Our customers' machining cells swap heavy workpiece carriers all day. An operator now wheels each finished carrier away and brings the next one, and the machine waits in between. We need a mobile robot with two powered roller conveyor lanes. It docks at a cell, hands over one carrier while it takes the other back, and drives on by itself.

It shares aisles with people, so it must see them, stop for them and be easy to halt by hand. Carriers must stay aboard in travel, in an emergency stop and when power fails. They may drip washing water. The halls are indoor, at 5 to 40 °C, with expansion joints and gentle ramps. Staff must be able to change the battery without lifting the vehicle. Driverless trucks fall under ISO 3691-4 and conveyors under EN 619.

| Item | Target or limit |
|---|---|
| Volume | 200 a year |
| Works cost | 30,000 euros at most |
| Carriers | two, flat-bottomed, 500 x 400 mm, 100 kg each |
| Station (existing) | two conveyors side by side, 560 mm between centres, 640 mm above the floor; they take carriers lengthwise |
| Docking error to accept | 10 mm either way along the station |
| Overall size | 1400 x 850 x 1050 mm at most |
| Turning | within a 1600 mm circle |
| Empty mass | 450 kg at most (goods lift) |
| Travel | 1.0 m/s or more; 3 % ramps; 5 mm steps taken rolling |
| Stop for a person | within 0.7 m from top speed |
| Transfer speed | 0.25 m/s or more |
| Energy | 8 hours on a charge at 220 W mean; the plant's chargers are 48 V |

# The design

**What the numbers ask**

I size the running gear at the limits: 450 kg empty plus 200 kg of carriers, 650 kg in all. The awkward cases are one lane full and the other empty, a step under one wheel, and a hard stop with the tyres lightly loaded.

**Lanes across the vehicle**

The station's conveyors are 560 mm apart. Lanes along the direction of travel would need 560 + 400 = 960 mm of width before any wall, and the limit is 850. Lanes on two levels would need a lift, because both conveyors are at 640 mm. So both lanes lie across the vehicle, side by side, and it docks with a long side. Braking then pushes the carriers against the lane walls, not along the lanes.

The body is 1234 x 730 mm. Two drive wheels at mid-length, 620 mm apart, turn it on the spot. With corners rounded to 56 mm over the bumper it sweeps 1415 mm.

**Six wheels on an uneven floor**

With rigid axles, a dip can lift a drive wheel clear. Sprung drive wheels keep contact, but one spring setting has to suit both an empty and a full vehicle. Instead, a rocker arm on each side joins the drive wheel to the front caster, and the rear casters share a swinging beam. The body stands on three pivots, so floor height hardly changes the wheel loads.

The rocker pivot is 220 mm from the wheel and 280 mm from the caster, so the wheel takes 56 % of the arm's load. At 650 kg that is about 125 kg on each drive wheel. The casters see up to about 107 kg standing and an estimated 140 kg in a hard stop, and are rated 200 kg. The arm swings 2.6 degrees each way, 10 mm at the wheel, and lands on polyurethane buffers.

The arm is 12 mm S235 plate. The caster's 98 kg at 0.28 m bends it with 270 N m. At its weakest section, through the boss bore and screw holes, that gives about 67 MPa. Reducer and boss seats are bored in one set-up while the arm is flat, which keeps wheel and pivot parallel.

**Driving and stopping**

Pulling away at 0.4 m/s² up a 3 % ramp takes 260 N, plus 191 N for the ramp and about 130 N of rolling drag. On 200 mm wheels that is 29 N m each. A 400 W servo through a 25:1 planetary reducer gives 30 N m rated and 80 peak, and 3000 rpm gives 1.26 m/s. The reducer's two 50 x 80 mm ball bearings carry the wheel, so it needs no axle of its own.

The 2.5 N m motor brakes give 2 x 2.5 x 25 / 0.1 = 1250 N, or 1.9 m/s² at 650 kg. That beats the 1.0 m/s² controlled stop even without power, given tyre friction of 1250 / (2 x 125 x 9.81) = 0.51; the wet distance is still to be worked out.

**Seven rollers from one motor**

Seven 50 mm rollers at 110 mm pitch keep at least four under a 500 mm carrier once it is aboard. If only two carry it, each axle's 12 mm journal sees 250 N x 45 mm / 170 mm³ = 66 MPa, before belt pull.

Chain drive would need oil beside the carriers and a tensioner. I use elastic ribbed belts. The motor sits 110 mm from both rollers that it drives, the same as the roller pitch, so all seven belts in a lane are alike. Accelerating 100 kg at 1 m/s² takes 2.5 N m plus drag; the 60 W gearmotor gives 4 N m rated.

Plates between the rollers leave about 4 mm at each nip, under EN 619's 5 mm. A rimmed pan keeps drips off the motor and lane board.

**Keeping carriers aboard**

Motor braking alone can't be relied on once power fails. Each lane end therefore has a pin with a polyurethane ring, raised by a self-locking screw actuator. It stands 55 mm above the rollers and drops to 5 mm below them. The rings are 538 mm apart. A light beam across each end checks for overhang before the vehicle travels.

Acetal guides stand 406 mm apart and flare to 424 mm at the mouth, which gives a 400 mm carrier 12 mm each way.

**Frame and skin at 200 a year**

The cost limit rules out press tools for the large panels, so nearly everything is laser-cut sheet, sawn bar or tube. The chassis is mainly 8 mm S235 plate, welded. A separate upper frame, with a 5 mm deck and 40 x 80 mm posts, bolts on with eight M10 screws and two dowels. Both lanes are the same unit. The skins are 2 mm DC01, left flat, bent or rolled. Pins, bosses and rollers are turned. The ties and stirrups that take the stop loads are S355. Only the stop-button well is moulded, in a tool without slides.

**Power, sensing and cables**

Eight hours at 220 W is 1760 Wh. A 48 V, 45 Ah lithium iron phosphate pack holds 2160 Wh. It lies across the rear bay and slides out sideways.

A safety laser scanner looks out of a slot at each end, with bumpers below and a stop button on each hood. These go to a safety controller, which can remove drive torque and set the brakes. Wheels, reducers, motors, casters, sensors, drivers and battery are bought.

Cables pass through the bulkheads and deck hatches and climb inside the hoods. They have slack at the rockers, and none crosses an endlessly turning joint.

**Building and servicing it**

The bare chassis gets its bumpers, then each rocker with its gearmotor and wheel, then the swing beam. Power tray and scanner bridges follow, then the upper frame. Sensors and end covers slide in lengthwise, the finished lanes drop in from above, and walls, hoods, battery and side covers close it. In service, wheels and gearmotors come out behind a side cover, and the battery behind the right one.

**Check against the brief**

The scanners' new places, a larger battery, power-off roller brakes and a drain for the pans, called for below, are not yet in the model that follows, and hold up its release.

- Volume: not shown; little tooling is needed, but shop hours for four a week must be planned.
- Cost: not costed; quotes must come in before release. Sheet work, two identical lanes and one belt size serve it.
- Carriers: met for size, with 6 mm total play in width and 38 mm in length; 100 kg not shown until the axle sum includes belt pull and the shoulder's notch.
- Station: met, 640 mm high and 560 mm between lanes.
- Docking error: the guides accept 12 mm; docking accuracy is to be tested.
- Size: met, 1250 x 746 x 926 mm over bumpers and lamps.
- Turning: met, 1415 mm.
- Mass: met by calculation. The pieces add up to about 382 kg, above the 350 kg specified but inside the limit, so it must be weighed.
- Speed and ramps: met by calculation. The drives reach 1.26 m/s, and the controller caps them at 1.0 m/s for stopping.
- Steps and expansion joints: to be tested. From rest, with only the rear lane loaded, a 5 mm step needs tyre friction of about 0.7, so it must be taken rolling.
- Stopping: to be tested. From the drives' full 1.26 m/s, a stop at 1.5 m/s² would take 1.26² / (2 x 1.5) = 0.53 m and leave 0.17 m for response. With only the rear lane loaded it would need friction of about 0.46. Floors must be kept clean, but carriers drip, so the controller caps top speed at 1.0 m/s and makes the controlled stop at 1.0 m/s²: 1.0² / (2 x 1.0) = 0.50 m leaves 0.20 m for response, and needs friction of about 0.31 on the level. Down a 3 % ramp gravity adds 0.29 m/s², which raises that to 0.31 x 1.29 = 0.40, so tyre grip must be tested there in the wet.
- Seeing people: met by layout ahead and behind, missed close beside the long sides. The slots' back walls hide a strip there from both scanners, so the vehicle may turn on the spot only in areas kept clear of people. Shared aisles can't promise that, so the scanners must move to two opposite corners, each looking along one end and one long side. Their room between casters and deck and their view past the side covers have to be worked out, and end and side covers change.
- Halting by hand: met by layout, with a stop button on each hood.
- Transfer: met in the run, 0.31 m/s; the last 130 mm creep at 0.05 m/s, so the buyer must say if 0.25 m/s is a mean.
- Energy: met when new, 1760 of 2160 Wh; the shift is to be tested. Aged to 80 %, 1728 Wh falls short, so the pack must grow. Whether the 48 V chargers suit lithium iron phosphate is to be asked.
- Battery change: met, sliding out at 70 mm over the 67 mm sill.
- Drips: to be tested. The pan covers the motor and lane board, but water can run down the stop pins. A wiper seal let into the top of each pin's guide, above the upper bush, keeps it off the actuator. Water off the pan needs a drain clear of the deck's hatches.
- Staying aboard: the pins stay up without power; to be tested in a hard stop. If power fails in a transfer, the station-side pins are down, so the rollers need a power-off brake.
- 5 to 40 °C: to be tested.
- Standards: nip gaps at the plates met; the full assessments are still to be done.

Two further points stay open. A 100 kg carrier that hits a pin at full speed after a fault would stress the ties to an estimated 290 MPa, too much for daily hits; welds and holes must be calculated, and the ties thickened if S355's 355 MPa is near. The overhang beams stand 13 mm inside the skin, so the station must confirm that last strip is clear; whether it can, the buyer has yet to say.

design.py (build123d, millimetres) builds the pieces and their assembly, and ends with product, the parts list, where each made piece names the folder of its shop programs. Its other words: bodies: what moves as one, the first standing still; joins: how the copies of a body hold; joints: a tree, each at 0 in the pose drawn; stops: copies that meet at the end of a range; couples: gears, screws, belts and cables; rolls: how it runs on the floor; cables: drawn only; order: each copy with the way it comes from, and how far; show: about six seconds of the product at work; along: threaded on before the wire is fixed; carries: the load of its use; yearly: how many are made in a year; spec: the ratings, loads, sizes and flows of such a product; drives: what moves each axis; tools: tool points with their payload. Part 1 of 4:

FILE: design.py
"""Two-lane roller transfer mobile robot: a differential-drive chassis under two powered roller lanes.

x runs along the vehicle (front at +x), y along the lanes, z up from the floor.
"""

import math

from build123d import *


# Skin
HALF_L, HALF_W, CORNER = 617, 365, 48
TOP, WAIST, HEM = 850, 245, 28
SKIN, SEAM = 2, 1.5
FRAME_Y = HALF_W - SKIN
LANE_X, LANE_HALF = 280, 215
HOOD_X, DIVIDER_X = LANE_X + LANE_HALF, LANE_X - LANE_HALF
PANEL_TOP, SKIRT_Z, WALL_Z = 601, 782, 645
SLOT_LOW, SLOT_HIGH, FRONT_SLOT_X, REAR_SLOT_X = 182, 217, 302, 503
STEP_X, STEP_Z, STEP_R = 277, 160, 15
SILL_TOP, SILL_X, SILL_SLANT, SILL_FOOT = 67, 150, 25, 40
BUMPER_TOP, BUMPER_PROUD = 63, 8
LOW_SCREW_Z, PANEL_SCREW_Z, HIGH_SCREW_Z, PANEL_SCREW_X = 276, 571, 758, 197
COVER_SCREW_X, COVER_SCREW_Z, COVER_TOP_SCREWS, COVER_TOP_Z = 385, 81, (-385, 207), 233
COVER_SEAM_X, COVER_SEAM_Z = -98, (87, 203)  # a seam in the side cover, cut as a slit
GRILLE_X, GRILLE_Z, GRILLE_RINGS, GRILLE_HOLE = -422, 161, ((7, 6), (14, 12), (21, 18)), 3.5
LINK_SLOT, LINK_Z = (38, 14), 538
RANGE_WINDOW, RANGE_Z = (76, 30), 138
SONAR_FACE, SONAR_Y, SONAR_Z = (40, 28), 150, 85
TOP_X, TOP_Y, DISPLAY_WINDOW, WELL_D, WELL_DEPTH = 560, 260, (78, 154), 82, 28
LAMP_D, LAMP_HIGH = 58, 76
BARRIER_Y, BARRIER_Z = (-245, -82, 82, 245), 714
WALL_SCREW_Y, WALL_SCREW_Z, EARTH_Z = 300, (705, 770), 738
OVERHANG_Y, OVERHANG_Z, OVERHANG_L, OVERHANG_HEAD, OVERHANG_HOLE = 352, 665, 48, 12, 8.5  # a beam across each lane end, outboard of the last roller's crest
SKIRT_FLANGE, SKIRT_NECK, SKIRT_STUD_X, SKIRT_STUD_Y = 20, 13, 12, (-300, -130, 130, 300)
GUIDE_T, GUIDE_TIP, GUIDE_HIGH, GUIDE_HALF, GUIDE_FLAT, GUIDE_SCREW_Y = 12, 3, 45, 340, 190, (-160, 0, 160)

# Chassis frame
PLATE, GAUGE, PAD_T, BAR = 8, 3, 10, 30
BASE_Z, BASE_INSET, BUMPER_ROOM = HEM + SKIN, 14, 1
FLOOR = BASE_Z + PLATE
DECK_Z, DECK_T = SLOT_HIGH, 5
DECK_TOP = DECK_Z + DECK_T
WEB_Y, WEB_END, BULKHEAD_X, NOSE_X = 200, 470, 390, 530
BRIDGE_X, BRIDGE_HALF, BRIDGE_Z = 475, 330, SLOT_LOW - SKIN - PLATE
BAFFLE_X, BAFFLE_FLAT = 498, 60
PILLARS = [(e * x, s * y) for x, y in ((135, 300), (405, 110)) for e in (1, -1) for s in (1, -1)]
DOWEL_D, DOWEL_DEPTH, DOWEL_X, DOWEL_Y = 5, 11, BULKHEAD_X - PLATE / 2, 130
BRIDGE_SCREW_X, SHELF_SCREW_X, SHELF_SCREW_Y, BRIDGE_EAR = (422, 462), 555, (-300, -120, 120, 300), 24
TAB, TAB_SCREW_X, TAB_Y, DRIVER_HOLE = (30, 60), 597, 220, 14
SILL_SCREW_X, SILL_SCREW_Y = (175, 310, 450), 338
BUMPER_SCREW_Y, BUMPER_SCREW_Z, BUMPER_LEAD_Y = (-280, -140, 140, 280), 52, 110
MAINS_X, MAINS_Y, MAINS_Z, DUCT_Y, DUCT_Z, CHOPPER_LEAD = -442, 275, 143, 160, 59, (72, 175)
MAINS_HOLE, MAINS_BORE, BUMPER_LEAD_HOLE = 26, 20, 9
STRAP_AT, STRAP_W, STRAP_T, STRAP_REACH = (-100, -80), 25, 2, 60

# Running gear
WHEEL_D, WHEEL_W, TRACK = 200, 50, 620
AXLE_Z = WHEEL_D / 2
CASTER_X, CASTER_Y = 500, 250
CASTER_D, CASTER_HIGH, CASTER_TRAIL, CASTER_WELL = 75, 105, 25, 160
CASTER_PLATE, CASTER_PLATE_T, CASTER_HOLES = (100, 85), 6, (80, 60)  # EN 12532 top plate
# The pivots are the body's foremost support: with only the front lane loaded it tips at 5 m/s2, and the drives' peak gives 3.4.
PIVOT_X, PIVOT_D, PIVOT_HEAD, PIVOT_HEAD_T, PIVOT_LOCK_R = 220, 25, 48, 6, 18.5
ARM_T, ARM_UNDER, BOSS_D, BOSS_L, BUSH_D, BUSH_L, BUSH_FLANGE = 12, (33, 27), 44, 96, 28, 20, 1.5
BOSS_FLANGE, BOSS_FLANGE_T, BOSS_CIRCLE, BOSS_SCREWS, BOSS_SPIGOT = 70, 6, 58, 6, BOSS_D - 0.03
ARM_TOOLING, BEAM_TOOLING = [(-85, -6), (85, 10), (350, 10)], [(-130, 0), (130, 0)]  # holes that hold arm and beam on the mill
LUG_Y, LUG_W = 2 * CASTER_Y - WEB_Y, 80
BUFFER_X, BUFFER_D, BUFFER_HIGH, ROCK = (400, -100), 20, 20, 2.6  # on the buffers the nose is 10 clear of the floor
# The rear casters share a swing axle. So the body stands on three pivots, and a twisted floor moves no load from wheel to wheel.
SWING_X, SWING_Z, SWING, SWING_BUFFER_Y = -480, 88, 2.5, 150  # 11 each way at a caster
BEAM_T, BEAM_HALF_HIGH = 15, 23  # a loaded caster that climbs a 10 mm sill stresses it to about 150 MPa
SWING_BOSS_X, SWING_LUG_X = -BULKHEAD_X - (LUG_Y - WEB_Y) / 2, -BULKHEAD_X - (LUG_Y - WEB_Y)
SWING_LUG_W, SWING_LUG_TOP, RIB_HIGH = 88, 115, (15, 60)
HUB_D, HUB_DISH, HUB_BORE, HUB_INNER, HUB_SEAT, HUB_OUTER, TYRE_CROWN = 184, 160, 30, 6, 9, 21, 0.7
REDUCER_PILOT, REDUCER_FLANGE, REDUCER_FLANGE_T, REDUCER_CIRCLE, REDUCER_BACK = 95, 118, 8, 109, 76  # size 90 flange reducer
OUTPUT_D, OUTPUT_CIRCLE, OUTPUT_FACE, WHEEL_RATIO = 63, 50, 38, 25
SERVO_FRAME, SERVO_SPIGOT, SERVO_CIRCLE, SERVO_SHAFT = 60, 50, 70, 14  # 60 mm servo face
SERVO_L, BRAKE_L, ENCODER_L, SERVO_FLANGE_T, SERVO_SOCKET, ENCODER_SOCKET_X, ENCODER_D = 88, 40, 20, 8, 43, 8, 56

# Upper frame
TUBE, TUBE_WALL, TUBE_R, POST_DEEP, POST_TOP = 40, 3, 5, 80, 790
POST_X = (-(HOOD_X + SKIN + TUBE / 2), -(DIVIDER_X - SKIN - TUBE / 2), DIVIDER_X - SKIN - TUBE / 2, HOOD_X + SKIN + TUBE / 2)
POST_OUT = FRAME_Y - SEAM  # the hoods and the divider bear only on the heads of their rivet nuts
BAY_HALF, POST_IN = LANE_HALF + SKIN, POST_OUT - POST_DEEP
BEARER_TOP, KICK_TOP, KICK_GAP = 470, 290, 350
RIVET_NUT_D, RIVET_NUT_HEAD, RIVET_NUT_L, RIVET_NUT_THREAD = 9, 11, 14, 8  # countersunk M6 rivet nut
SKIN_NUT_HEAD, LIFT_T, LIFT_THREAD = 13, 12, 12  # flat-head M6 rivet nut; DIN 580 eye bolt M12
HATCH_X, HATCH, RISER_X, RISER = 230, (290, 380), 445, (50, 140)

# Lanes; x is measured from the lane's middle
ROLLER_D, ROLLER_PITCH, ROLLER_Z, ROLLERS = 50, 110, 615, 7
ROLLER_Y = [(k - (ROLLERS - 1) / 2) * ROLLER_PITCH for k in range(ROLLERS)]
TUBE_FROM, TUBE_TO = -203, 175
ROLLER_WALL, ROLLER_SEAT, PRESS, SPIGOT_L, COLLAR = 2, 46.4, 0.06, 18, 2
BEARING_BORE, BEARING_D, BEARING_W, BEARING_LIP, SHAFT_D, END_PLAY = 12, 32, 10, 26, 15, 0.3  # 6201 bearing
BEARING_SEAT, HEAD_D, HEAD_L, HEAD_BORE = BEARING_D - 0.02, 30, 28, 14  # the seat is N7, for a C3 bearing: the outer ring turns under the load
RIB_PITCH, RIB_ANGLE, GROOVE_DEPTH, GROOVE_ROOT, GROOVES, RIBS = 2.34, 40, 2.2, 0.4, 9, 4  # ISO 9982 profile PJ
BELT_X = TUBE_TO + COLLAR + HEAD_L / 2
RAIL_X, RAIL_TOP, RAIL_FOOT, RAIL_FOOT_HALF, RAIL_SCREW_Y = 207, 632, 250, 275, (-200, 0, 200)
AXLE_HALF, AXLE_SLOT, BELT_HATCH = RAIL_X - 0.2, 8.5, 50  # the screws draw the rails in to the axles
TIE_Z, TIE_T, TIE_R, TIE_TOP, TIE_IN = 551, 6, 9, 605, 245  # its upstand comes within 4 of the outer roller
TIE_FACE = TIE_Z + TIE_T
GEARMOTOR_X, GEARMOTOR_Y, GEARMOTOR_Z = 157, ROLLER_PITCH / 2, ROLLER_Z - ROLLER_PITCH * math.sin(math.radians(60))
GEARMOTOR_FRAME, GEARMOTOR_PILOT, GEARMOTOR_CIRCLE, GEARMOTOR_SHAFT, GEARMOTOR_L = 80, 44, 94, 12, 105
PULLEY_HUB_L = 14
KEY_W, KEY_L, KEY_Z, KEY_SUNK, KEYWAY = 4, 25, 21, 2.5, 1.8  # DIN 6885 key for a 12 mm shaft
PAN_X, PAN_TOP, PAN_RIM, PAN_SCREWS = (-204, 172), 576, 10, (300, 516)
GUARD_T, GUARD_HALF, GUARD_SIDE, GUARD_RAMP, GUARD_LOW, COMB_LOW = 1.5, 359.5, 316, 14, 606, 590
GAP_Y = [y + ROLLER_PITCH / 2 for y in ROLLER_Y[:-1]]
GAP_W, GAP_Z, TONGUE_W = 53, 619.5, 20  # leaves 4 to each roller, within the 5 of EN 619
TONGUE_BAR_HALF, TONGUE_BAR_LOW, TONGUE_PLAY = 295, 600, 0.4
# A lane takes a flat-bottomed carrier up to 530 x 400 between its stops. The third light barrier, 187 before the ring, slows it at
# 1 m/s2 (2.7 N m, 58 mm with the delay) to 0.05 m/s. From the fourth it creeps on by the motor's count, and halts short of the ring.
STOP_X, STOP_Y, STOP_TOP, STOP_D, STOP_RING_D, STOP_RING_L = -15, 283, 695, 20, 28, 16
STOP_STROKE, STOP_L, STOP_NECK, STOP_LIP, TOMMY_HOLE = 60, 140, 16, 2, 4
SLEEVE_D, SLEEVE_BORE, SLEEVE_L, SLEEVE_FLANGE, SLEEVE_FLANGE_T, SLEEVE_CIRCLE = 32, 23, 58, 60, 6, 46
WIPER_D, WIPER_L = 28, 5  # a seal that keeps water on the pin from the actuator
STIRRUP_HALF, STIRRUP_W, STIRRUP_T, STIRRUP_R, STIRRUP_Z = 55, 60, 4, 6, 455
ACTUATOR_HOLES, ACTUATOR_L, ROD_STUD, FLOAT_L, FLOAT_HEX = 44, 150, 13, 32, 17
LINK_Y, LINK_HOLES = 344, 34
GROMMET_Y, GROMMET_Z, GROMMET_D = 25, 560, 30
WALL_FLANGE, WALL_FLANGE_HALF = 30, 278

# Electrics
PANEL_HOLE, STUD_EAR, DISPLAY_STUDS, WELL_STUDS, WELL_TAPER = 22.5, 3, (60, 200), (70, 70), 2
CLIP_Z, CLIP_HIGH, TRIM = (290, 480, 680), 7, 2
MOUNT_BASE, MOUNT_HIGH, MOUNT_BORE = 25, 11, 15
TIE_BAR_X, TIE_BAR_W, TIE_BAR_HALF, TIE_BAR_HIGH, TIE_PITCH, TIE_HOLE = (170, 400), 24, 200, 31, 12, 5
LOOM_Z, LANE_LOOM_Y, DIVIDER_LOOM_Y = BEARER_TOP - TUBE / 2, (-240, -170, 20, 130, 240), (-225, 30, 225)
STOP_LEAD_Y, STOP_LEAD_Z, BARRIER_LEAD_Y, BARRIER_LEAD_Z = 300, 315, 170, 585
NOSE_LEAD_X, NOSE_LEAD_Y, CHARGE_LEAD_Y, DUCT_END_X = 505, 110, 80, -135
UNDER_DECK, HOOD_LEAD_X = {"supply": (20, -14), "charge": (30, 14), "left rocker": (-60, 30), "sounder": (-440, -170)}, 510
SCANNER_X, SCANNER_Z, SCANNER_BODY, SCANNER_HEAD, SCANNER_HOLES = 545, 115, (80, 80, 55), 68, (56, 56)
RANGE_X, RANGE_BODY, RANGE_HOLES = 601, (26, 84, 42), (0, 60)
STAND_X, STAND_HALF, STAND_SCREW_X, STAND_BLOCK_X, FOOT = (508, 597), 62, (555, 582), (542, 595), 30
STAND_Y, STAND_Z = STAND_HALF + 18, FLOOR + BAR
CAMERA_BODY, CAMERA_HOLES, CAMERA_Z, CAMERA_HALF = (56, 48, 55), (40, 32), 118, 42
CHARGE_X, CHARGE_Y, CHARGE_Z, CHARGE_T, CHARGE_HALF, CHARGE_FOOT, CHARGE_FOOT_T = 596, 22, 84, 20, 45, 48, 12
CHARGE_HIGH, CHARGE_SLEEVE, WASHER_T = CHARGE_Z + 18 - FLOOR, 9, 1.6
CONTACT_D, CONTACT_HEAD, CONTACT_STUD, CONTACT_THREAD = 24, 18, 41, 21
CONTACT_NUT_T, LUG_T, LUG_REACH, LUG_BARREL = 6.8, 1.5, 16, 14
SERVICE_Y, SERVICE_Z, SERVICE_PITCH, SERVICE_WINDOW, SERVICE_LAP = -153, 119, (50, 48), (96, 94), 3
SERVICE_X, SERVICE_PLACES = BASE_INSET + 2 * GAUGE - HALF_L, ("Isolator", "Brake release switch", "Reset button", "Service socket")
DIVIDER_PANEL_Y, DIVIDER_PANEL_Z, DIVIDER_PANEL_PITCH, DIVIDER_WINDOW = 345, 560, 40, (44, 164)
DIVIDER_PLACES = ("Charge socket", "Brake release switch", "Battery switch", "Reset button")
SOUNDER_BODY, SOUNDER_Y, SOUNDER_HOLES = (64, 48, 60), 324, 40
BATTERY_X, BATTERY_Z, BATTERY, BATTERY_R, BATTERY_PLAY = -256, 70, (200, 550, 120), 6, 2
BATTERY_FACE_T, BATTERY_HOLES, BATTERY_SCREW_Z, BATTERY_TRAY, BATTERY_TRAY_LIP = 4, (140, 0), 204, 500, 18
TRAY_HIGH = 19
POWER_X, POWER_TRAY, CONTROL_TRAY = 232, (276, 316), (176, 430)
POWER_Z, CONTROL_Z = FLOOR + TRAY_HIGH + GAUGE, DECK_TOP + TRAY_HIGH + GAUGE
DRIVER_X, DRIVER_Y, DRIVER_BODY, DRIVER_HOLES = 175, 112, (130, 70, 40), (110, 50)
CONTACTOR_X, CONTACTOR_Y, CONTACTOR_BODY, CONTACTOR_HOLES = 320, 115, (60, 46, 58), (44, 0)
BULKHEAD_UNIT_Y, BULKHEAD_UNIT_Z, CHOPPER_BODY, CHARGE_CONTACTOR_AT = 158, 130, (90, 46, 32), (-110, 85)
CONVERTER_X, CONVERTER_BODY, CONVERTER_HOLES = 325, (70, 130, 38), (50, 110)
CONTROL_Y, CONTROL_BODY, CONTROL_HOLES, PORT_ROWS, PORT_Y = 115, (130, 170, 56), (110, 150), (16, 40), (-60, -36, -12, 12, 36, 60)
TOP_PORTS = [(x, y) for x in (-12, 12) for y in (-40, 0, 40)]
LANE_DRIVER_Y, LANE_DRIVER_BODY, LANE_DRIVER_HOLES = 120, (110, 70, 30), (90, 50)
SCANNER_SOCKET_Z, RANGE_SOCKET_Z, SOUNDER_BACK, ISOLATOR_NECK = 25, 20, 12, 9
DRIVER_SOCKETS = [(x, y) for x in (-52, 52) for y in (-22, 0, 22)]
LANE_DRIVER_SOCKETS, CONTACTOR_SOCKETS, CONVERTER_SOCKETS = [(-44, y) for y in (-22, 0, 22)], (-20, 0, 20), [(24, y) for y in (-50, -25, 50)]
BATTERY_SOCKETS = [(BATTERY_X - 50, MAINS_Z - 3), (BATTERY_X + 50, MAINS_Z + 6)]  # power, data
LAMP_STUD, BUTTON_L, ISOLATOR_L, SONAR_L, BARRIER_L, REFLECTOR_L, DISPLAY_BODY, LINK_BODY = 25, 45, 50, 38, 40, 12, (100, 180, 28), (54, 32, 26)
SOCKET_D, SOCKET_L, SPACER_L, BOARD_T, BOARD_R, PLUG_HIGH = 14, 12, 10, 1.6, 3, 8
POWER_BOARD_X, POWER_BOARD, POWER_BOARD_HOLES = 190, (170, 120), (160, 110)
POWER_PORTS = {"battery": (-68, -14), "contactors": (66, -6), "charge": (-60, -51), "converter": (50, -51), "chopper": (20, 50),
               "left wheel": (-28, 51), "right wheel": (-60, 51), "lane 1": (42, 51), "lane 2": (62, 51), "manual charge": (11, -51)}
BLADE_FUSES, FUSE_PEG, PLUG_PEG = {"charge 1": (-36, -47), "charge 2": (-36, -55), "left wheel": (-22, 33), "right wheel": (-54, 33)}, 2.4, 3
PLUG_PEGS = {"battery": [(1.85, 10.73), (1.85, -10.73)], "contactors": [(1.85, 15.73), (1.85, -15.73)], "chopper": [(6.17, -3.01), (-6.17, -3.01)]}  # Molex Mini-Fit Sr and Mega-Fit
LANE_BOARD_Y, LANE_BOARD_Z, LANE_BOARD, LANE_BOARD_HOLES = -80, 528, (140, 80), (130, 70)
LANE_PORTS = {"supply": (-50, -31), "can": (-33, -32), "right stop": (-16, -32), "left stop": (16, -32), "driver": (43.5, -32),
              "right link": (-50, 32), "barrier 1": (-30, 32), "barrier 2": (-12, 32), "barrier 3": (12, 32), "barrier 4": (30, 32), "left link": (50, 32)}

CLEARANCE = {3: 3.4, 4: 4.5, 5: 5.5, 6: 6.6, 8: 9, 10: 11}
PITCH = {3: 0.5, 4: 0.7, 5: 0.8, 6: 1, 8: 1.25, 10: 1.5, 12: 1.75}
UP, DOWN, FRONT, REAR, LEFT, RIGHT = (0, 0, 1), (0, 0, -1), (1, 0, 0), (-1, 0, 0), (0, 1, 0), (0, -1, 0)
ABOVE, BELOW = (Align.CENTER, Align.CENTER, Align.MIN), (Align.CENTER, Align.CENTER, Align.MAX)
BOTH = (1, -1)


# Drawing aids

def facing(way, points):
    """A place at each point, with its z along way."""
    return [Location(Plane(point, z_dir=way)) for point in points]


def corners(size, z=0, x=0, y=0):
    """The corners of a rectangular hole pattern; two holes if one size is 0."""
    return list(dict.fromkeys((x + a * size[0] / 2, y + b * size[1] / 2, z) for a in BOTH for b in BOTH))


def six_holes(size, z=0, x=0, y=0):
    """The corners and the middles of both long sides."""
    return corners(size, z, x, y) + corners((0, size[1]), z, x, y)


def circle_of(d, count, z=0, x=0, y=0):
    """Points on a bolt circle, straddling the x axis."""
    turns = [2 * math.pi * (k + 0.5) / count for k in range(count)]
    return [(x + d / 2 * math.cos(a), y + d / 2 * math.sin(a), z) for a in turns]


def holes(way, points, d, depth):
    """Holes into the face that looks along way."""
    with Locations(*facing(way, points)):
        Cylinder(d / 2, depth, align=BELOW, mode=Mode.SUBTRACT)


def tapped(way, points, d, depth):
    """Blind threads, drilled three pitches deeper."""
    holes(way, points, d, depth)
    holes(way, points, round(d - PITCH[d], 1), depth + 3 * PITCH[d])


def rivet_nut_seats(way, points):
    with Locations(*facing(way, points)):
        CounterSinkHole(RIVET_NUT_D / 2, RIVET_NUT_HEAD / 2, TUBE_WALL, counter_sink_angle=90)


def bosses(way, points, d=SOCKET_D, high=SOCKET_L):
    """Round bosses on the face that looks along way; by default, keyed sockets with their plugs."""
    with Locations(*facing(way, points)):
        Cylinder(d / 2, high, align=ABOVE)


def block(xs, ys, zs, mode=Mode.ADD):
    """A box between two values on each axis."""
    with Locations(tuple(sum(pair) / 2 for pair in (xs, ys, zs))):
        Box(*(abs(b - a) for a, b in (xs, ys, zs)), mode=mode)


def strip(points, t, r):
    """The section of a bent sheet: the points trace one face, the metal lies to their left, r is the inside radius."""
    face = [Vector(point) for point in points]
    ways = [(b - a).normalized() for a, b in zip(face, face[1:])]
    left = [Vector(-way.Y, way.X) for way in ways]
    back = [point + (a + b) * t / (1 + a.dot(b)) for point, a, b in zip(face, [left[0], *left], [*left, left[-1]])]
    with BuildSketch() as section:
        Polygon(*face, *reversed(back), align=None)
        for k in range(1, len(face) - 1):
            inner, outer = (back[k], face[k]) if ways[k - 1].cross(ways[k]).Z > 0 else (face[k], back[k])
            fillet(section.vertices().sort_by_distance(inner)[0], r)
            fillet(section.vertices().sort_by_distance(outer)[0], r + t)
    return section.sketch


def hat(half, high, t=GAUGE):
    """A top-hat section, half wide and high inside."""
    return strip([(-half - FOOT, 0), (-half, 0), (-half, high), (half, high), (half, 0), (half + FOOT, 0)], t, t)


def wrap(from_x, inset, t, room=0):
    """A band round the +x end of the vehicle, its outer face inset from the skin, and by room more at the sides."""
    x, y = HALF_L - inset, HALF_W - inset - room
    return strip([(from_x, -y), (x, -y), (x, y), (from_x, y)], t, CORNER - inset - t)


def footprint(inset, mode=Mode.ADD, room=0):
    RectangleRounded(2 * (HALF_L - inset), 2 * (HALF_W - inset - room), CORNER - inset, mode=mode)


def turned(profile):
    """Revolves a profile of (diameter, z) about z."""
    with BuildSketch(Plane.XZ) as half:
        Polygon(*[(d / 2, z) for d, z in profile], align=None)
    revolve(half.sketch, Axis.Z)


def tube_section(wide, deep):
    with BuildSketch() as section:
        RectangleRounded(wide, deep, TUBE_R)
        RectangleRounded(wide - 2 * TUBE_WALL, deep - 2 * TUBE_WALL, TUBE_R - TUBE_WALL, mode=Mode.SUBTRACT)
    return section.sketch


# Chassis weldment

BUFFERS = [(x, s * CASTER_Y) for s in BOTH for x in BUFFER_X] + [(SWING_X, s * SWING_BUFFER_Y) for s in BOTH]
SILL_SCREWS = [(e * x, s * SILL_SCREW_Y) for e in BOTH for s in BOTH for x in SILL_SCREW_X]
STAND_SCREWS = [(x, s * STAND_Y) for x in STAND_SCREW_X for s in BOTH]
CAMERA_SCREWS = (2 * (CAMERA_HALF + 18), 28)
CHARGE_SCREWS = [(CHARGE_FOOT - 12, s * 36) for s in BOTH]
BATTERY_SCREWS = [(x, z) for x, z, _ in corners(BATTERY_HOLES, 0, BATTERY_X, BATTERY_SCREW_Z)]
BULKHEAD_UNIT_SCREWS = [(y, z) for z, y, _ in corners(CONTACTOR_HOLES, 0, BULKHEAD_UNIT_Z, BULKHEAD_UNIT_Y)]
SERVICE_HOLES = [(SERVICE_X, y, z) for y, z, _ in corners(SERVICE_PITCH, 0, SERVICE_Y, SERVICE_Z)]
DIVIDER_HOLES = [(0, DIVIDER_PANEL_Y, DIVIDER_PANEL_Z + (k - 1.5) * DIVIDER_PANEL_PITCH) for k in range(len(DIVIDER_PLACES))]
CHARGE_CONTACTOR_SCREWS = corners(CONTACTOR_HOLES[::-1], PLATE, *CHARGE_CONTACTOR_AT)


def tray_screws(size, z=0, x=0):
    return corners((size[0] - 20, size[1] + 36), z, x)


def make_base_plate():
    with BuildPart() as plate:
        with BuildSketch():
            footprint(BASE_INSET, room=BUMPER_ROOM)
            with Locations(*[(0, s * HALF_W) for s in BOTH]):  # wheel and rocker openings
                RectangleRounded(WHEEL_D, 2 * HALF_W - TRACK + WHEEL_W + 12, 8, mode=Mode.SUBTRACT)
                RectangleRounded(140, 2 * (HALF_W - CASTER_Y + ARM_T), 8, mode=Mode.SUBTRACT)
            with GridLocations(2 * CASTER_X, 2 * CASTER_Y, 2, 2):
                Circle(CASTER_WELL / 2, mode=Mode.SUBTRACT)
            Circle(32, mode=Mode.SUBTRACT)  # the floor camera looks through here
            with Locations((BATTERY_X, 0), (POWER_X, 0)):  # air to the battery and the power tray
                RectangleRounded(170, 240, 25, mode=Mode.SUBTRACT)
        extrude(amount=PLATE)
        holes(UP, [(x, y, PLATE) for x, y in [*SILL_SCREWS, STRAP_AT]], 5, PLATE)
        holes(UP, CHARGE_CONTACTOR_SCREWS, CLEARANCE[4], PLATE)
        holes(UP, [(x, y, PLATE) for x, y in BUFFERS], 8, PLATE)
        holes(UP, [(x - CHARGE_X, y, PLATE) for x, y in CHARGE_SCREWS], 6, PLATE)
        holes(UP, corners(CAMERA_SCREWS, PLATE) + tray_screws(POWER_TRAY, PLATE, POWER_X), 6, PLATE)
    return plate.part


def make_web():
    half = [(BULKHEAD_X, FLOOR), (BULKHEAD_X, CASTER_HIGH + PAD_T), (WEB_END, CASTER_HIGH + PAD_T), (WEB_END, BRIDGE_Z), (BULKHEAD_X, BRIDGE_Z), (BULKHEAD_X, DECK_Z)]
    with BuildPart() as web:
        with BuildSketch(Plane.XZ):
            Polygon(*half, *[(-x, z) for x, z in reversed(half)], align=None)
            with Locations((0, AXLE_Z + 5)):  # the wheel motor passes here
                RectangleRounded(110, 110, 20, mode=Mode.SUBTRACT)
            with Locations((315, 128)):
                RectangleRounded(110, 100, 25, mode=Mode.SUBTRACT)
            with Locations((BATTERY_X, BATTERY_Z + BATTERY[2] / 2)):  # the battery and its tray pass here
                RectangleRounded(BATTERY[0] + 2 * (BATTERY_PLAY + GAUGE + 1), BATTERY[2] + 2 * GAUGE, BATTERY_R, mode=Mode.SUBTRACT)
            with Locations((MAINS_X, MAINS_Z)):
                Circle(MAINS_HOLE / 2, mode=Mode.SUBTRACT)
        extrude(amount=PLATE / 2, both=True)
        holes(LEFT, [(x, PLATE / 2, z) for x, z in BATTERY_SCREWS], 6, PLATE)
        holes(LEFT, [(PIVOT_X, PLATE / 2, AXLE_Z)], PIVOT_D, PLATE)
        tapped(UP, [(e * x, 0, BRIDGE_Z) for e in BOTH for x in BRIDGE_SCREW_X], 4, 10)
    return web.part


def make_bulkhead():
    with BuildPart() as bulkhead:
        with BuildSketch(Plane.YZ):
            with Locations((0, (FLOOR + DECK_Z) / 2)):
                Rectangle(2 * (WEB_Y - PLATE), DECK_Z - FLOOR)
            with Locations(*[(s * 90, 102) for s in BOTH]):
                RectangleRounded(70, 88, 20, mode=Mode.SUBTRACT)
            with Locations((0, 165)):
                RectangleRounded(90, 64, 20, mode=Mode.SUBTRACT)
            with Locations(*[(s * DUCT_Y, DUCT_Z) for s in BOTH], CHOPPER_LEAD):
                Circle(MAINS_HOLE / 2, mode=Mode.SUBTRACT)
        extrude(amount=PLATE / 2, both=True)
        holes(FRONT, [(PLATE / 2, 0, SWING_Z)], PIVOT_D, PLATE)  # the rear one carries the swing axle's pin
        holes(FRONT, [(PLATE / 2, y, z) for y, z in BULKHEAD_UNIT_SCREWS], CLEARANCE[4], PLATE)
        holes(UP, [(0, DOWEL_Y, DECK_Z)], DOWEL_D, DOWEL_DEPTH + 1)
        with Locations((0, DOWEL_Y, DECK_Z - DOWEL_DEPTH - 1)):  # the drill's point
            Cone(0, DOWEL_D / 2 - 0.1, 1.45, align=BELOW, mode=Mode.SUBTRACT)
    return bulkhead.part


def make_outrigger():
    wide = FRAME_Y - BAR - WEB_Y
    with BuildPart() as outrigger:
        with BuildSketch(Plane.YZ):
            with Locations((WEB_Y + wide / 2, (FLOOR + DECK_Z) / 2)):
                Rectangle(wide, DECK_Z - FLOOR)
            with Locations((MAINS_Y, MAINS_Z)):
                Circle(MAINS_HOLE / 2, mode=Mode.SUBTRACT)
        extrude(amount=PLATE / 2, both=True)
        holes(FRONT, [(PLATE / 2, SOUNDER_Y, GRILLE_Z + s * SOUNDER_HOLES / 2) for s in BOTH], CLEARANCE[4], PLATE)
    return outrigger.part


def make_pivot_lug():
    with BuildPart() as lug:
        with BuildSketch(Plane.XZ):
            with Locations((0, (FLOOR + DECK_Z) / 2 - AXLE_Z)):
                Rectangle(LUG_W, DECK_Z - FLOOR)
        extrude(amount=PLATE / 2, both=True)
        holes(LEFT, [(0, PLATE / 2, 0)], PIVOT_D, PLATE)
        holes(LEFT, [(0, PLATE / 2, -PIVOT_LOCK_R)], 6, PLATE)
    return lug.part


def make_swing_lug():
    with BuildPart() as lug:
        with BuildSketch(Plane.YZ) as outline:
            with Locations((0, FLOOR - SWING_Z)):
                Rectangle(SWING_LUG_W, SWING_LUG_TOP - FLOOR, align=(Align.CENTER, Align.MIN))
            fillet(outline.vertices().group_by(Axis.Y)[-1], 20)
        extrude(amount=PLATE / 2, both=True)
        holes(FRONT, [(PLATE / 2, 0, 0)], PIVOT_D, PLATE)
        holes(FRONT, [(PLATE / 2, 0, -PIVOT_LOCK_R)], 6, PLATE)
    return lug.part


def make_swing_rib():
    """Ties the swing lug to the bulkhead, under the beam."""
    with BuildPart() as rib:
        with BuildSketch(Plane.XZ):
            Polygon((SWING_LUG_X, 0), (-BULKHEAD_X, 0), (-BULKHEAD_X, RIB_HIGH[1]), (SWING_LUG_X, RIB_HIGH[0]), align=None)
        extrude(amount=PLATE / 2, both=True)
    return rib.part


def make_pillar():
    with BuildPart() as pillar:
        Box(BAR, BAR, DECK_Z - FLOOR, align=ABOVE)
        tapped(UP, [(0, 0, DECK_Z - FLOOR)], 10, 18)
    return pillar.part


def make_cover_lug():
    with BuildPart() as lug:
        Box(BAR, BAR, COVER_SCREW_Z + BAR / 2 - FLOOR, align=ABOVE)
        tapped(LEFT, [(0, BAR / 2, COVER_SCREW_Z - FLOOR)], 8, 14)
    return lug.part


def make_stand_block():
    """Lifts a sensor stand above the bumper, so that it draws out lengthwise."""
    with BuildPart() as bar:
        block(STAND_BLOCK_X, (-BAR / 2, BAR / 2), (-BAR / 2, BAR / 2))
        tapped(UP, [(x, 0, BAR / 2) for x in STAND_SCREW_X], 6, 10)
    return bar.part


def make_battery_tray():
    """Lies through both webs; with the right side cover off, the battery slides out on it."""
    half = BATTERY[0] / 2 + BATTERY_PLAY + GAUGE
    with BuildPart() as tray:
        section = strip([(-half, BATTERY_TRAY_LIP), (-half, 0), (half, 0), (half, BATTERY_TRAY_LIP)], GAUGE, GAUGE)
        extrude(Plane.XZ * section, amount=BATTERY_TRAY, dir=LEFT)
    return tray.part


def make_service_panel():
    """Stands behind a window, so that the cover comes off without its switches, and so deep that the keys stay inside the skin."""
    half, top = SERVICE_WINDOW[0] / 2 + SERVICE_LAP, SERVICE_Z + SERVICE_WINDOW[1] / 2 + SERVICE_LAP
    with BuildPart() as panel:
        block((SERVICE_X, SERVICE_X + GAUGE), (SERVICE_Y - half, SERVICE_Y + half), (BUMPER_TOP, top))
        block((SERVICE_X, SERVICE_X + GAUGE), (SERVICE_Y - half, SERVICE_Y + GAUGE), (FLOOR, BUMPER_TOP))  # its foot passes the bumper's screw and lead
        fillet(panel.edges().filter_by(Axis.X).group_by(Axis.Z)[-1], 5)
        holes(REAR, SERVICE_HOLES, PANEL_HOLE, GAUGE)
    return panel.part


def make_bumper_carrier():
    with BuildPart() as carrier:
        extrude(Plane.XY.offset(FLOOR) * wrap(HOOD_X, BASE_INSET, GAUGE, BUMPER_ROOM), amount=BUMPER_TOP - FLOOR, dir=UP)
        holes(FRONT, [(HALF_L - BASE_INSET, y, BUMPER_SCREW_Z) for y in BUMPER_SCREW_Y], CLEARANCE[5], GAUGE)
        holes(FRONT, [(HALF_L - BASE_INSET, s * BUMPER_LEAD_Y, BUMPER_SCREW_Z) for s in BOTH], BUMPER_LEAD_HOLE, GAUGE)
    return carrier.part


def make_bridge():
    with BuildPart() as bridge:
        with BuildSketch():
            with Locations(((BRIDGE_X + NOSE_X) / 2, 0)):
                RectangleRounded(NOSE_X - BRIDGE_X, 2 * BRIDGE_HALF, 5)
            with Locations(*[(NOSE_X, y) for y in SHELF_SCREW_Y]):  # ears bring the shelf's screws out from under the posts
                SlotCenterToCenter(2 * (SHELF_SCREW_X - NOSE_X), BRIDGE_EAR)
            with Locations(*[((BRIDGE_SCREW_X[0] + BRIDGE_X) / 2, s * (WEB_Y - PLATE / 2)) for s in BOTH]):  # legs lie on the webs
                SlotCenterToCenter(BRIDGE_X - BRIDGE_SCREW_X[0], BRIDGE_EAR)
            with Locations((SCANNER_X, 0)):
                RectangleRounded(SCANNER_BODY[0], SCANNER_BODY[1] + 10, 8, mode=Mode.SUBTRACT)
        extrude(amount=PLATE)
        with Locations(*[(x, s * (WEB_Y - PLATE / 2), PLATE) for x in BRIDGE_SCREW_X for s in BOTH]):
            CounterSinkHole(CLEARANCE[4] / 2, 4.5, counter_sink_angle=90)
        holes(UP, [(SHELF_SCREW_X, y, PLATE) for y in SHELF_SCREW_Y], 5, PLATE)
    return bridge.part


def baffle_line(front):
    """The back wall of a scanner slot: swept back at the front, straight at the rear."""
    end = FRAME_Y - 2
    return [(FRONT_SLOT_X, -end), (BAFFLE_X, -BAFFLE_FLAT), (BAFFLE_X, BAFFLE_FLAT), (FRONT_SLOT_X, end)] if front else [(BAFFLE_X, -end), (BAFFLE_X, end)]


def make_baffle(front):
    with BuildPart() as baffle:
        extrude(strip(baffle_line(front), GAUGE, GAUGE), amount=DECK_Z - 1 - BRIDGE_Z - PLATE, dir=UP)
    return baffle.part


def make_front_baffle():
    return make_baffle(True)


def make_rear_baffle():
    return make_baffle(False)


# Rockers and swing axle

def make_rocker_arm():
    """About the wheel's axis. Reducer and boss seat on one face, in bores of one set-up. Its underside lands on the buffers, and lies higher at the longer tail."""
    tail, knee, pad = BUFFER_X[1] - 15, BUFFER_X[0] + 15, CASTER_HIGH + PAD_T - AXLE_Z
    under = [(tail, -ARM_UNDER[1]), (0, -ARM_UNDER[1]), (0, -ARM_UNDER[0]), (knee, -ARM_UNDER[0])]
    with BuildPart() as arm:
        with BuildSketch(Plane.XZ) as outline:
            Polygon(*under, (knee + 22, pad), (CASTER_X + 20, pad), (CASTER_X + 20, pad + 20), (knee + 15, 45), (0, 45), (tail, 5), align=None)
            Circle(REDUCER_FLANGE / 2 + 7)
            fillet(outline.vertices().filter_by(lambda v: tail < v.X < knee), 10)
            Circle(REDUCER_PILOT / 2 + 0.01, mode=Mode.SUBTRACT)
            with Locations((PIVOT_X, 0)):
                Circle(BOSS_D / 2, mode=Mode.SUBTRACT)
            with Locations(*ARM_TOOLING):
                Circle(CLEARANCE[6] / 2, mode=Mode.SUBTRACT)
        extrude(amount=ARM_T / 2, both=True)
        holes(LEFT, [(x, ARM_T / 2, z) for x, z, _ in circle_of(REDUCER_CIRCLE, 8) + circle_of(BOSS_CIRCLE, BOSS_SCREWS, 0, PIVOT_X)], 5, ARM_T)
    return arm.part


def make_swing_beam():
    """About its pivot. Each end lies on a caster's pad, and butts against its edge."""
    pad_y, pad_z, end = CASTER_Y - CASTER_PLATE[1] / 2, CASTER_HIGH - SWING_Z, CASTER_Y + 35
    half = [(pad_y - 27, -BEAM_HALF_HIGH), (pad_y, pad_z), (pad_y, pad_z + PAD_T), (end, pad_z + PAD_T), (end, pad_z + 22), (pad_y - 8, pad_z + 40), (SWING_BUFFER_Y, BEAM_HALF_HIGH)]
    with BuildPart() as beam:
        with BuildSketch(Plane.YZ) as outline:
            Polygon(*half, *[(-y, z) for y, z in reversed(half)], align=None)
            Circle(BOSS_FLANGE / 2 + 3)
            fillet(outline.vertices().filter_by(lambda v: abs(v.X) < pad_y - 1), 15)
            Circle(BOSS_D / 2, mode=Mode.SUBTRACT)
            with Locations(*BEAM_TOOLING):
                Circle(CLEARANCE[6] / 2, mode=Mode.SUBTRACT)
        extrude(amount=BEAM_T / 2, both=True)
        holes(FRONT, [(BEAM_T / 2, y, z) for y, z, _ in circle_of(BOSS_CIRCLE, BOSS_SCREWS)], 5, BEAM_T)
    return beam.part


ROCKER_SEAT, SWING_SEAT = ARM_T / 2, SWING_X + BEAM_T / 2 - SWING_BOSS_X


def make_boss(seat):
    """Carries two bushes. Its spigot pilots in the plate, and its flange is screwed down at z = seat."""
    with BuildPart() as boss:
        Cylinder(BOSS_SPIGOT / 2, BOSS_L)
        Hole(BUSH_D / 2)
        chamfer(boss.edges().filter_by(GeomType.CIRCLE), 0.8)
        with BuildSketch(Plane.XY.offset(seat)):
            Circle(BOSS_FLANGE / 2)
            Circle(BUSH_D / 2, mode=Mode.SUBTRACT)
        extrude(amount=BOSS_FLANGE_T)
        holes(UP, circle_of(BOSS_CIRCLE, BOSS_SCREWS, seat + BOSS_FLANGE_T), CLEARANCE[5], BOSS_FLANGE_T)
    return boss.part


def make_rocker_boss():
    return make_boss(ROCKER_SEAT)


def make_swing_boss():
    return make_boss(SWING_SEAT)


def make_rocker_pad():
    with BuildPart() as pad:
        with BuildSketch():
            RectangleRounded(CASTER_PLATE[0] + 10, CASTER_PLATE[1], 6)
        extrude(amount=PAD_T)
        holes(UP, corners(CASTER_HOLES, PAD_T), 8, PAD_T)
    return pad.part


PIVOT_L, PIVOT_SHANK, PIVOT_CENTRE = LUG_Y - WEB_Y + 2 * PLATE + 2, PIVOT_D - 0.04, 5


def make_pivot_pin():
    with BuildPart() as pin:
        Cylinder(PIVOT_HEAD / 2, PIVOT_HEAD_T, align=ABOVE)
        Cylinder(PIVOT_SHANK / 2, PIVOT_L, align=BELOW)
        chamfer(pin.edges().sort_by(Axis.Z)[0], 1.5)
        chamfer(pin.edges().sort_by(Axis.Z)[-1], 0.5)
        with Locations((0, 0, -PIVOT_L)):  # 60 degree centre
            Cone(PIVOT_CENTRE / 2, 0, PIVOT_CENTRE / 2 * math.sqrt(3), align=ABOVE, mode=Mode.SUBTRACT)
        holes(UP, [(0, -PIVOT_LOCK_R, PIVOT_HEAD_T)], CLEARANCE[6], PIVOT_HEAD_T)
    return pin.part


# Chassis fittings

def make_sensor_stand():
    high = SCANNER_Z - STAND_Z
    with BuildPart() as stand:
        extrude(Plane.YZ.offset(STAND_X[0]) * hat(STAND_HALF, high - GAUGE), amount=STAND_X[1] - STAND_X[0], dir=FRONT)
        block((STAND_X[1], RANGE_X + 12), (-48, 48), (high - GAUGE, high))
        holes(UP, corners(SCANNER_HOLES, high, SCANNER_X) + corners(RANGE_HOLES, high, RANGE_X), CLEARANCE[4], GAUGE)
        holes(UP, [(x, y, GAUGE) for x, y in STAND_SCREWS], CLEARANCE[6], GAUGE)
    return stand.part


def make_camera_bracket():
    high = CAMERA_Z - FLOOR
    with BuildPart() as bracket:
        extrude(Plane.XZ * hat(CAMERA_HALF, high), amount=26, both=True)
        holes(UP, corners(CAMERA_HOLES, high + GAUGE), CLEARANCE[4], GAUGE)
        holes(UP, [(0, 0, high + GAUGE)], SOCKET_D + 4, GAUGE)
        holes(UP, corners(CAMERA_SCREWS, GAUGE), CLEARANCE[6], GAUGE)
    return bracket.part


def make_charge_block():
    with BuildPart() as insulator:
        block((0, CHARGE_T), (-CHARGE_HALF, CHARGE_HALF), (0, CHARGE_HIGH))
        block((0, CHARGE_FOOT), (-CHARGE_HALF, CHARGE_HALF), (0, CHARGE_FOOT_T))
        holes(FRONT, [(CHARGE_T, s * CHARGE_Y, CHARGE_Z - FLOOR) for s in BOTH], CLEARANCE[8], CHARGE_T)
        holes(UP, [(x, y, CHARGE_FOOT_T) for x, y in CHARGE_SCREWS], CHARGE_SLEEVE + 0.2, CHARGE_FOOT_T)
    return insulator.part


def make_charge_contact():
    with BuildPart() as contact:
        Cylinder(CONTACT_D / 2, CONTACT_HEAD, align=ABOVE)
        Cylinder(4, CONTACT_STUD, align=BELOW)
        chamfer(contact.edges().sort_by(Axis.Z)[-1], 2)
        chamfer(contact.edges().sort_by(Axis.Z)[0], 1)
    return contact.part


def make_tray(size, screw, unit_holes, spacer_holes=()):
    high = TRAY_HIGH + GAUGE
    with BuildPart() as tray:
        extrude(Plane.YZ * hat(size[1] / 2, TRAY_HIGH), amount=size[0] / 2, both=True)
        holes(UP, tray_screws(size, GAUGE), CLEARANCE[screw], GAUGE)
        holes(UP, [(x, y, high) for x, y, _ in unit_holes], CLEARANCE[4], GAUGE)
        if spacer_holes:
            holes(UP, [(x, y, high) for x, y, _ in spacer_holes], 3, GAUGE)
    return tray.part


POWER_UNIT_HOLES = [*(p for s in BOTH for p in corners(DRIVER_HOLES, 0, DRIVER_X - POWER_X, s * DRIVER_Y)),
                    *(p for s in BOTH for p in corners(CONTACTOR_HOLES, 0, CONTACTOR_X - POWER_X, s * CONTACTOR_Y)),
                    *corners(CONVERTER_HOLES, 0, CONVERTER_X - POWER_X)]
CONTROL_UNIT_HOLES = [p for s in BOTH for p in corners(CONTROL_HOLES, 0, 0, s * CONTROL_Y)]


def make_power_tray():
    return make_tray(POWER_TRAY, 6, POWER_UNIT_HOLES, six_holes(POWER_BOARD_HOLES, 0, POWER_BOARD_X - POWER_X))


def make_control_tray():
    return make_tray(CONTROL_TRAY, 5, CONTROL_UNIT_HOLES)


def tie_bar_screws(z, x=0):
    return corners((0, 2 * TIE_BAR_HALF + 36), z, x)


def make_tie_bar():
    """Each lead lies on it between two holes, and is tied through them."""
    with BuildPart() as bar:
        extrude(Plane.YZ * hat(TIE_BAR_HALF, TIE_BAR_HIGH), amount=TIE_BAR_W / 2, both=True)
        holes(UP, tie_bar_screws(GAUGE), CLEARANCE[5], GAUGE)
        with Locations((0, 0, TIE_BAR_HIGH + GAUGE)):
            with GridLocations(0, TIE_PITCH, 1, 2 * (TIE_BAR_HALF // TIE_PITCH)):
                Hole(TIE_HOLE / 2)
    return bar.part


def make_board(size, pattern):
    with BuildPart() as board:
        with BuildSketch():
            RectangleRounded(*size, BOARD_R)
        extrude(amount=BOARD_T)
        holes(UP, six_holes(pattern, BOARD_T), 3.2, BOARD_T)
    return board.part


def make_power_board():
    with BuildPart() as board:
        add(make_board(POWER_BOARD, POWER_BOARD_HOLES))
        holes(UP, [(*at, BOARD_T) for at in BLADE_FUSES.values()], FUSE_PEG, BOARD_T)
        holes(UP, [(POWER_PORTS[name][0] + x, POWER_PORTS[name][1] + y, BOARD_T) for name, pegs in PLUG_PEGS.items() for x, y in pegs], PLUG_PEG, BOARD_T)
    return board.part


def make_lane_board():
    return make_board(LANE_BOARD, LANE_BOARD_HOLES)


# Chassis covers; both ends are drawn facing +x

def make_end_cover(front):
    low = BUMPER_TOP + SEAM
    with BuildPart() as cover:
        extrude(Plane.XY.offset(low) * wrap(STEP_X if front else HOOD_X, 0, SKIN), amount=WAIST - low, dir=UP)
        block((FRONT_SLOT_X if front else REAR_SLOT_X, HALF_L + 1), (-HALF_W - 1, HALF_W + 1), (SLOT_LOW, SLOT_HIGH), Mode.SUBTRACT)
        if front:  # the side cover reaches forward under the slot
            with BuildSketch(Plane.XZ):
                with Locations((HOOD_X, STEP_Z)):
                    RectangleRounded(HOOD_X, STEP_Z, STEP_R, align=(Align.MAX, Align.MAX))
            extrude(amount=HALF_W + 1, both=True, mode=Mode.SUBTRACT)
        with BuildSketch(Plane.YZ.offset(HALF_L)):
            with Locations((0, RANGE_Z)):
                RectangleRounded(*RANGE_WINDOW, 3)
            with Locations((SONAR_Y if front else -SONAR_Y, SONAR_Z)):
                Circle(PANEL_HOLE / 2)
            if not front:  # service panel and charging contacts
                with Locations((-SERVICE_Y, SERVICE_Z)):
                    RectangleRounded(*SERVICE_WINDOW, 6)
                with Locations((0, low)):
                    RectangleRounded(2 * CHARGE_HALF, 2 * (CHARGE_Z + 20 - low), 6)
        extrude(amount=-SKIN, mode=Mode.SUBTRACT)
    return cover.part


def make_front_cover():
    return make_end_cover(True)


def make_rear_cover():
    return make_end_cover(False)


def make_shelf(front):
    """The floor of a scanner slot, welded into its cover. It is notched, so that the cover draws off past the scanner."""
    line = [(x + 1, y) for x, y in baffle_line(front)]
    with BuildPart() as shelf:
        with BuildSketch():
            Polygon((line[0][0], -HALF_W), (HALF_L, -HALF_W), (HALF_L, HALF_W), (line[0][0], HALF_W), *reversed(line), align=None)
            footprint(SKIN, Mode.INTERSECT)
            with Locations((BAFFLE_X, 0)):
                SlotCenterToCenter(2 * (SCANNER_X - BAFFLE_X), SCANNER_HEAD + 4, mode=Mode.SUBTRACT)
        extrude(amount=SKIN)
        holes(UP, [(SHELF_SCREW_X, y, SKIN) for y in SHELF_SCREW_Y], CLEARANCE[6], SKIN)
    return shelf.part


def make_front_shelf():
    return make_shelf(True)


def make_rear_shelf():
    return make_shelf(False)


def make_cover_tab():
    """Welded inside a cover's top band, and screwed to the deck."""
    with BuildPart() as tab:
        block((HALF_L - SKIN - TAB[0], HALF_L - SKIN), (-TAB[1] / 2, TAB[1] / 2), (0, GAUGE))
        fillet(tab.edges().filter_by(Axis.Z).group_by(Axis.X)[0], 5)
        holes(UP, [(TAB_SCREW_X, 0, GAUGE)], CLEARANCE[6], GAUGE)
    return tab.part


COVER_SCREWS = [(e * COVER_SCREW_X, COVER_SCREW_Z) for e in BOTH] + [(x, COVER_TOP_Z) for x in COVER_TOP_SCREWS]

def make_side_cover():
    """Flat, so that it serves either side. Its tab hangs between the sills, over the wheel."""
    end, sill, tab = HOOD_X - SEAM, SILL_TOP + SEAM, SILL_X - SEAM
    lower = [(end, sill), (tab + SILL_SLANT, sill), (tab, sill - SILL_SLANT), (tab, HEM)]
    with BuildPart() as cover:
        with BuildSketch(Plane.XZ) as outline:
            Polygon(*[(-x, z) for x, z in lower], *reversed(lower), (end, STEP_Z - SEAM), (STEP_X - SEAM, STEP_Z - SEAM), (STEP_X - SEAM, WAIST), (-end, WAIST), align=None)
            fillet(outline.vertices().sort_by_distance((end, STEP_Z))[0], STEP_R - SEAM)
            with Locations(*COVER_SCREWS):
                Circle(5, mode=Mode.SUBTRACT)
            with Locations((COVER_SEAM_X, sum(COVER_SEAM_Z) / 2)):
                Rectangle(SKIN, COVER_SEAM_Z[1] - COVER_SEAM_Z[0], mode=Mode.SUBTRACT)
            with Locations((GRILLE_X, GRILLE_Z)):
                Circle(GRILLE_HOLE / 2, mode=Mode.SUBTRACT)
                for radius, count in GRILLE_RINGS:
                    with PolarLocations(radius, count):
                        Circle(GRILLE_HOLE / 2, mode=Mode.SUBTRACT)
        extrude(amount=SKIN / 2, both=True)
    return cover.part


def make_left_sill():
    with BuildPart() as sill:
        section = strip([(HALF_W - SILL_FOOT, HEM), (HALF_W, HEM), (HALF_W, SILL_TOP)], SKIN, SKIN)
        extrude(Plane.YZ.offset(SILL_X) * section, amount=HOOD_X - SEAM - SILL_X, dir=FRONT)
        with BuildSketch(Plane.XZ.offset(-HALF_W)):
            Polygon((SILL_X, SILL_TOP - SILL_SLANT), (SILL_X + SILL_SLANT, SILL_TOP), (SILL_X, SILL_TOP), align=None)
        extrude(amount=SKIN, mode=Mode.SUBTRACT)
        holes(DOWN, [(x, SILL_SCREW_Y, HEM) for x in SILL_SCREW_X], CLEARANCE[6], SKIN)
    return sill.part


def make_right_sill():
    with BuildPart() as sill:
        add(mirror(make_left_sill(), Plane.XZ, mode=Mode.PRIVATE))
    return sill.part


# Upper frame weldment

TIE_BAR_SCREWS = [point for e in BOTH for x in TIE_BAR_X for point in tie_bar_screws(DECK_TOP + GAUGE, e * x)]


def make_deck():
    """With a hood off, a straight driver reaches the screws of shelf, sensor stand and charge block through it."""
    below = [(e * x, y) for e in BOTH for x, y in STAND_SCREWS + [(SHELF_SCREW_X, y) for y in SHELF_SCREW_Y]] + [(x - CHARGE_X, y) for x, y in CHARGE_SCREWS]
    with BuildPart() as deck:
        with BuildSketch():
            footprint(SKIN + 1)
            with GridLocations(2 * HATCH_X, 0, 2, 1):
                RectangleRounded(*HATCH, 12, mode=Mode.SUBTRACT)
            with GridLocations(2 * RISER_X, 0, 2, 1):
                RectangleRounded(*RISER, 12, mode=Mode.SUBTRACT)
            with Locations((-DOWEL_X, DOWEL_Y)):  # one dowel in a slot, the other in a hole
                SlotOverall(DOWEL_D + 4, DOWEL_D + 0.3, mode=Mode.SUBTRACT)
        extrude(amount=DECK_T)
        holes(UP, [(DOWEL_X, DOWEL_Y, DECK_T)], DOWEL_D + 0.3, DECK_T)
        holes(UP, [(x, y, DECK_T) for x, y in PILLARS], 12, DECK_T)
        holes(UP, [(x, y, DECK_T) for x, y in below], DRIVER_HOLE, DECK_T)
        holes(UP, tray_screws(CONTROL_TRAY, DECK_T) + corners((2 * TAB_SCREW_X, 2 * TAB_Y), DECK_T) + [(x, y, DECK_T) for x, y, _ in TIE_BAR_SCREWS], 5, DECK_T)
    return deck.part


def make_post():
    """Its narrow +y face takes the skin's screws, either wide face a lane wall's; an overhang barrier passes right through."""
    with BuildPart() as post:
        extrude(tube_section(TUBE, POST_DEEP), amount=POST_TOP - DECK_TOP)
        holes(LEFT, [(0, POST_DEEP / 2, z - DECK_TOP) for z in (LOW_SCREW_Z, HIGH_SCREW_Z)], RIVET_NUT_D, TUBE_WALL)
        for e in BOTH:
            rivet_nut_seats((e, 0, 0), [(e * TUBE / 2, WALL_SCREW_Y - POST_IN - POST_DEEP / 2, z - DECK_TOP) for z in WALL_SCREW_Z])
        holes(FRONT, [(TUBE / 2, OVERHANG_Y - POST_IN - POST_DEEP / 2, OVERHANG_Z - DECK_TOP)], OVERHANG_HOLE, TUBE)
    return post.part


def make_divider_panel():
    """The second service panel, sunk between the divider's left posts: it can be reached when the rear stands at a wall or the charger."""
    half = DIVIDER_WINDOW[1] / 2 + SERVICE_LAP
    with BuildPart() as panel:
        block((TUBE / 2 - POST_X[2], POST_X[2] - TUBE / 2), (DIVIDER_PANEL_Y - GAUGE, DIVIDER_PANEL_Y), (DIVIDER_PANEL_Z - half, DIVIDER_PANEL_Z + half))
        holes(LEFT, DIVIDER_HOLES, PANEL_HOLE, GAUGE)
    return panel.part


def make_lifting_pad():
    """Caps a corner post. With the hoods off, which take their skirts with them, it is the highest piece at its end, and takes an eye bolt."""
    with BuildPart() as pad:
        with BuildSketch():
            RectangleRounded(TUBE - TUBE_WALL, POST_DEEP - TUBE_WALL, TUBE_R - TUBE_WALL / 2)
        extrude(amount=LIFT_T)
        holes(UP, [(0, 0, LIFT_T)], LIFT_THREAD, LIFT_T)
    return pad.part


def make_cross_tube():
    with BuildPart() as tube:
        extrude(Plane.XZ * tube_section(TUBE, TUBE), amount=POST_IN, both=True)
        rivet_nut_seats(UP, [(0, y, TUBE / 2) for y in RAIL_SCREW_Y])
    return tube.part


def make_side_tie():
    with BuildPart() as tube:
        extrude(Plane.YZ * tube_section(TUBE, TUBE), amount=BAY_HALF, both=True)
        holes(DOWN, [(0, 0, -TUBE / 2)], 4.5, TUBE_WALL)  # vent
    return tube.part


def make_kick_rail():
    """Alike from both ends, so that it fits any bay either way round. Its gap lets an arm in to the plugs."""
    cover_x = [s * (abs(x) - LANE_X) for x in COVER_TOP_SCREWS for s in BOTH]
    with BuildPart() as rail:
        with BuildSketch(Plane.XZ):
            Rectangle(2 * BAY_HALF, KICK_TOP - DECK_TOP, align=(Align.CENTER, Align.MIN))
            with Locations((0, WAIST - DECK_TOP)):
                RectangleRounded(KICK_GAP, KICK_TOP, 10, align=(Align.CENTER, Align.MIN), mode=Mode.SUBTRACT)
        extrude(amount=PLATE / 2, both=True)
        holes(LEFT, [(s * PANEL_SCREW_X, PLATE / 2, LOW_SCREW_Z - DECK_TOP) for s in BOTH], 6, PLATE)
        holes(LEFT, [(x, PLATE / 2, COVER_TOP_Z - DECK_TOP) for x in cover_x], 8, PLATE)
    return rail.part


# Lanes

LANE_SPACERS = [(y, z) for y, z, _ in six_holes(LANE_BOARD_HOLES, 0, LANE_BOARD_Y, LANE_BOARD_Z)]
LANE_DRIVER_SCREWS = [(y, z) for y, z, _ in corners(LANE_DRIVER_HOLES, 0, LANE_DRIVER_Y, LANE_BOARD_Z)]


def make_rail(side):
    """side 1 carries the drive, side -1 the electrics. The rollers lift out of its slots; its foot is cut back to pass between the posts."""
    line = [(side * RAIL_X, RAIL_TOP), (side * RAIL_X, BEARER_TOP), (side * RAIL_FOOT, BEARER_TOP)][::side]
    out, face = (side, 0, 0), side * (RAIL_X + GAUGE)
    with BuildPart() as rail:
        extrude(Plane.XZ * strip(line, GAUGE, GAUGE), amount=FRAME_Y, both=True)
        for s in BOTH:
            block((0, side * (RAIL_FOOT + 1)), (s * RAIL_FOOT_HALF, s * HALF_W), (BEARER_TOP - 1, BEARER_TOP + 3 * GAUGE), Mode.SUBTRACT)
        with BuildSketch(Plane.YZ.offset(face)):
            with Locations(*[(y, RAIL_TOP) for y in ROLLER_Y]):
                SlotCenterToCenter(2 * (RAIL_TOP - ROLLER_Z), AXLE_SLOT, rotation=90)
        extrude(amount=-side * GAUGE, mode=Mode.SUBTRACT)
        holes(UP, [(side * (BAY_HALF + TUBE / 2), y, BEARER_TOP + GAUGE) for y in RAIL_SCREW_Y], 7.5, GAUGE)
        if side > 0:
            holes(out, [(face, GEARMOTOR_Y, GEARMOTOR_Z)], BELT_HATCH, GAUGE)  # the belts pass the pulley's end here
        else:
            holes(out, [(face, y, z) for y, z in LANE_SPACERS], 3, GAUGE)
            holes(out, [(face, y, z) for y, z in LANE_DRIVER_SCREWS], CLEARANCE[4], GAUGE)
            holes(out, [(face, GROMMET_Y, GROMMET_Z)], GROMMET_D, GAUGE)
            with Locations(*[(face, y, GAP_Z) for y in GAP_Y]):  # the gap plates' tongues lie here
                Box(4 * GAUGE, TONGUE_W + 1, RAIL_TOP - GAP_Z, align=ABOVE, mode=Mode.SUBTRACT)
    return rail.part


def make_drive_rail():
    return make_rail(1)


def make_idle_rail():
    return make_rail(-1)


def make_left_tie():
    with BuildPart() as tie:
        extrude(Plane.YZ * strip([(TIE_IN, TIE_Z), (FRAME_Y, TIE_Z), (FRAME_Y, TIE_TOP)], TIE_T, TIE_R), amount=RAIL_X, both=True)
        holes(UP, [(STOP_X, STOP_Y, TIE_FACE)], SLEEVE_D + 0.4, TIE_T)
        holes(UP, circle_of(SLEEVE_CIRCLE, 4, TIE_FACE, STOP_X, STOP_Y), 5, TIE_T)
        holes(UP, corners((PAN_SCREWS[0], 0), TIE_FACE, 0, PAN_SCREWS[1] / 2), 5, TIE_T)
        holes(UP, corners((LINK_HOLES, 0), TIE_FACE, 0, LINK_Y), CLEARANCE[4], TIE_T)
        holes(LEFT, [(s * PANEL_SCREW_X, FRAME_Y, PANEL_SCREW_Z) for s in BOTH], 6, TIE_T)
    return tie.part


def make_right_tie():
    with BuildPart() as tie:
        add(mirror(make_left_tie(), Plane.XZ, mode=Mode.PRIVATE))
    return tie.part
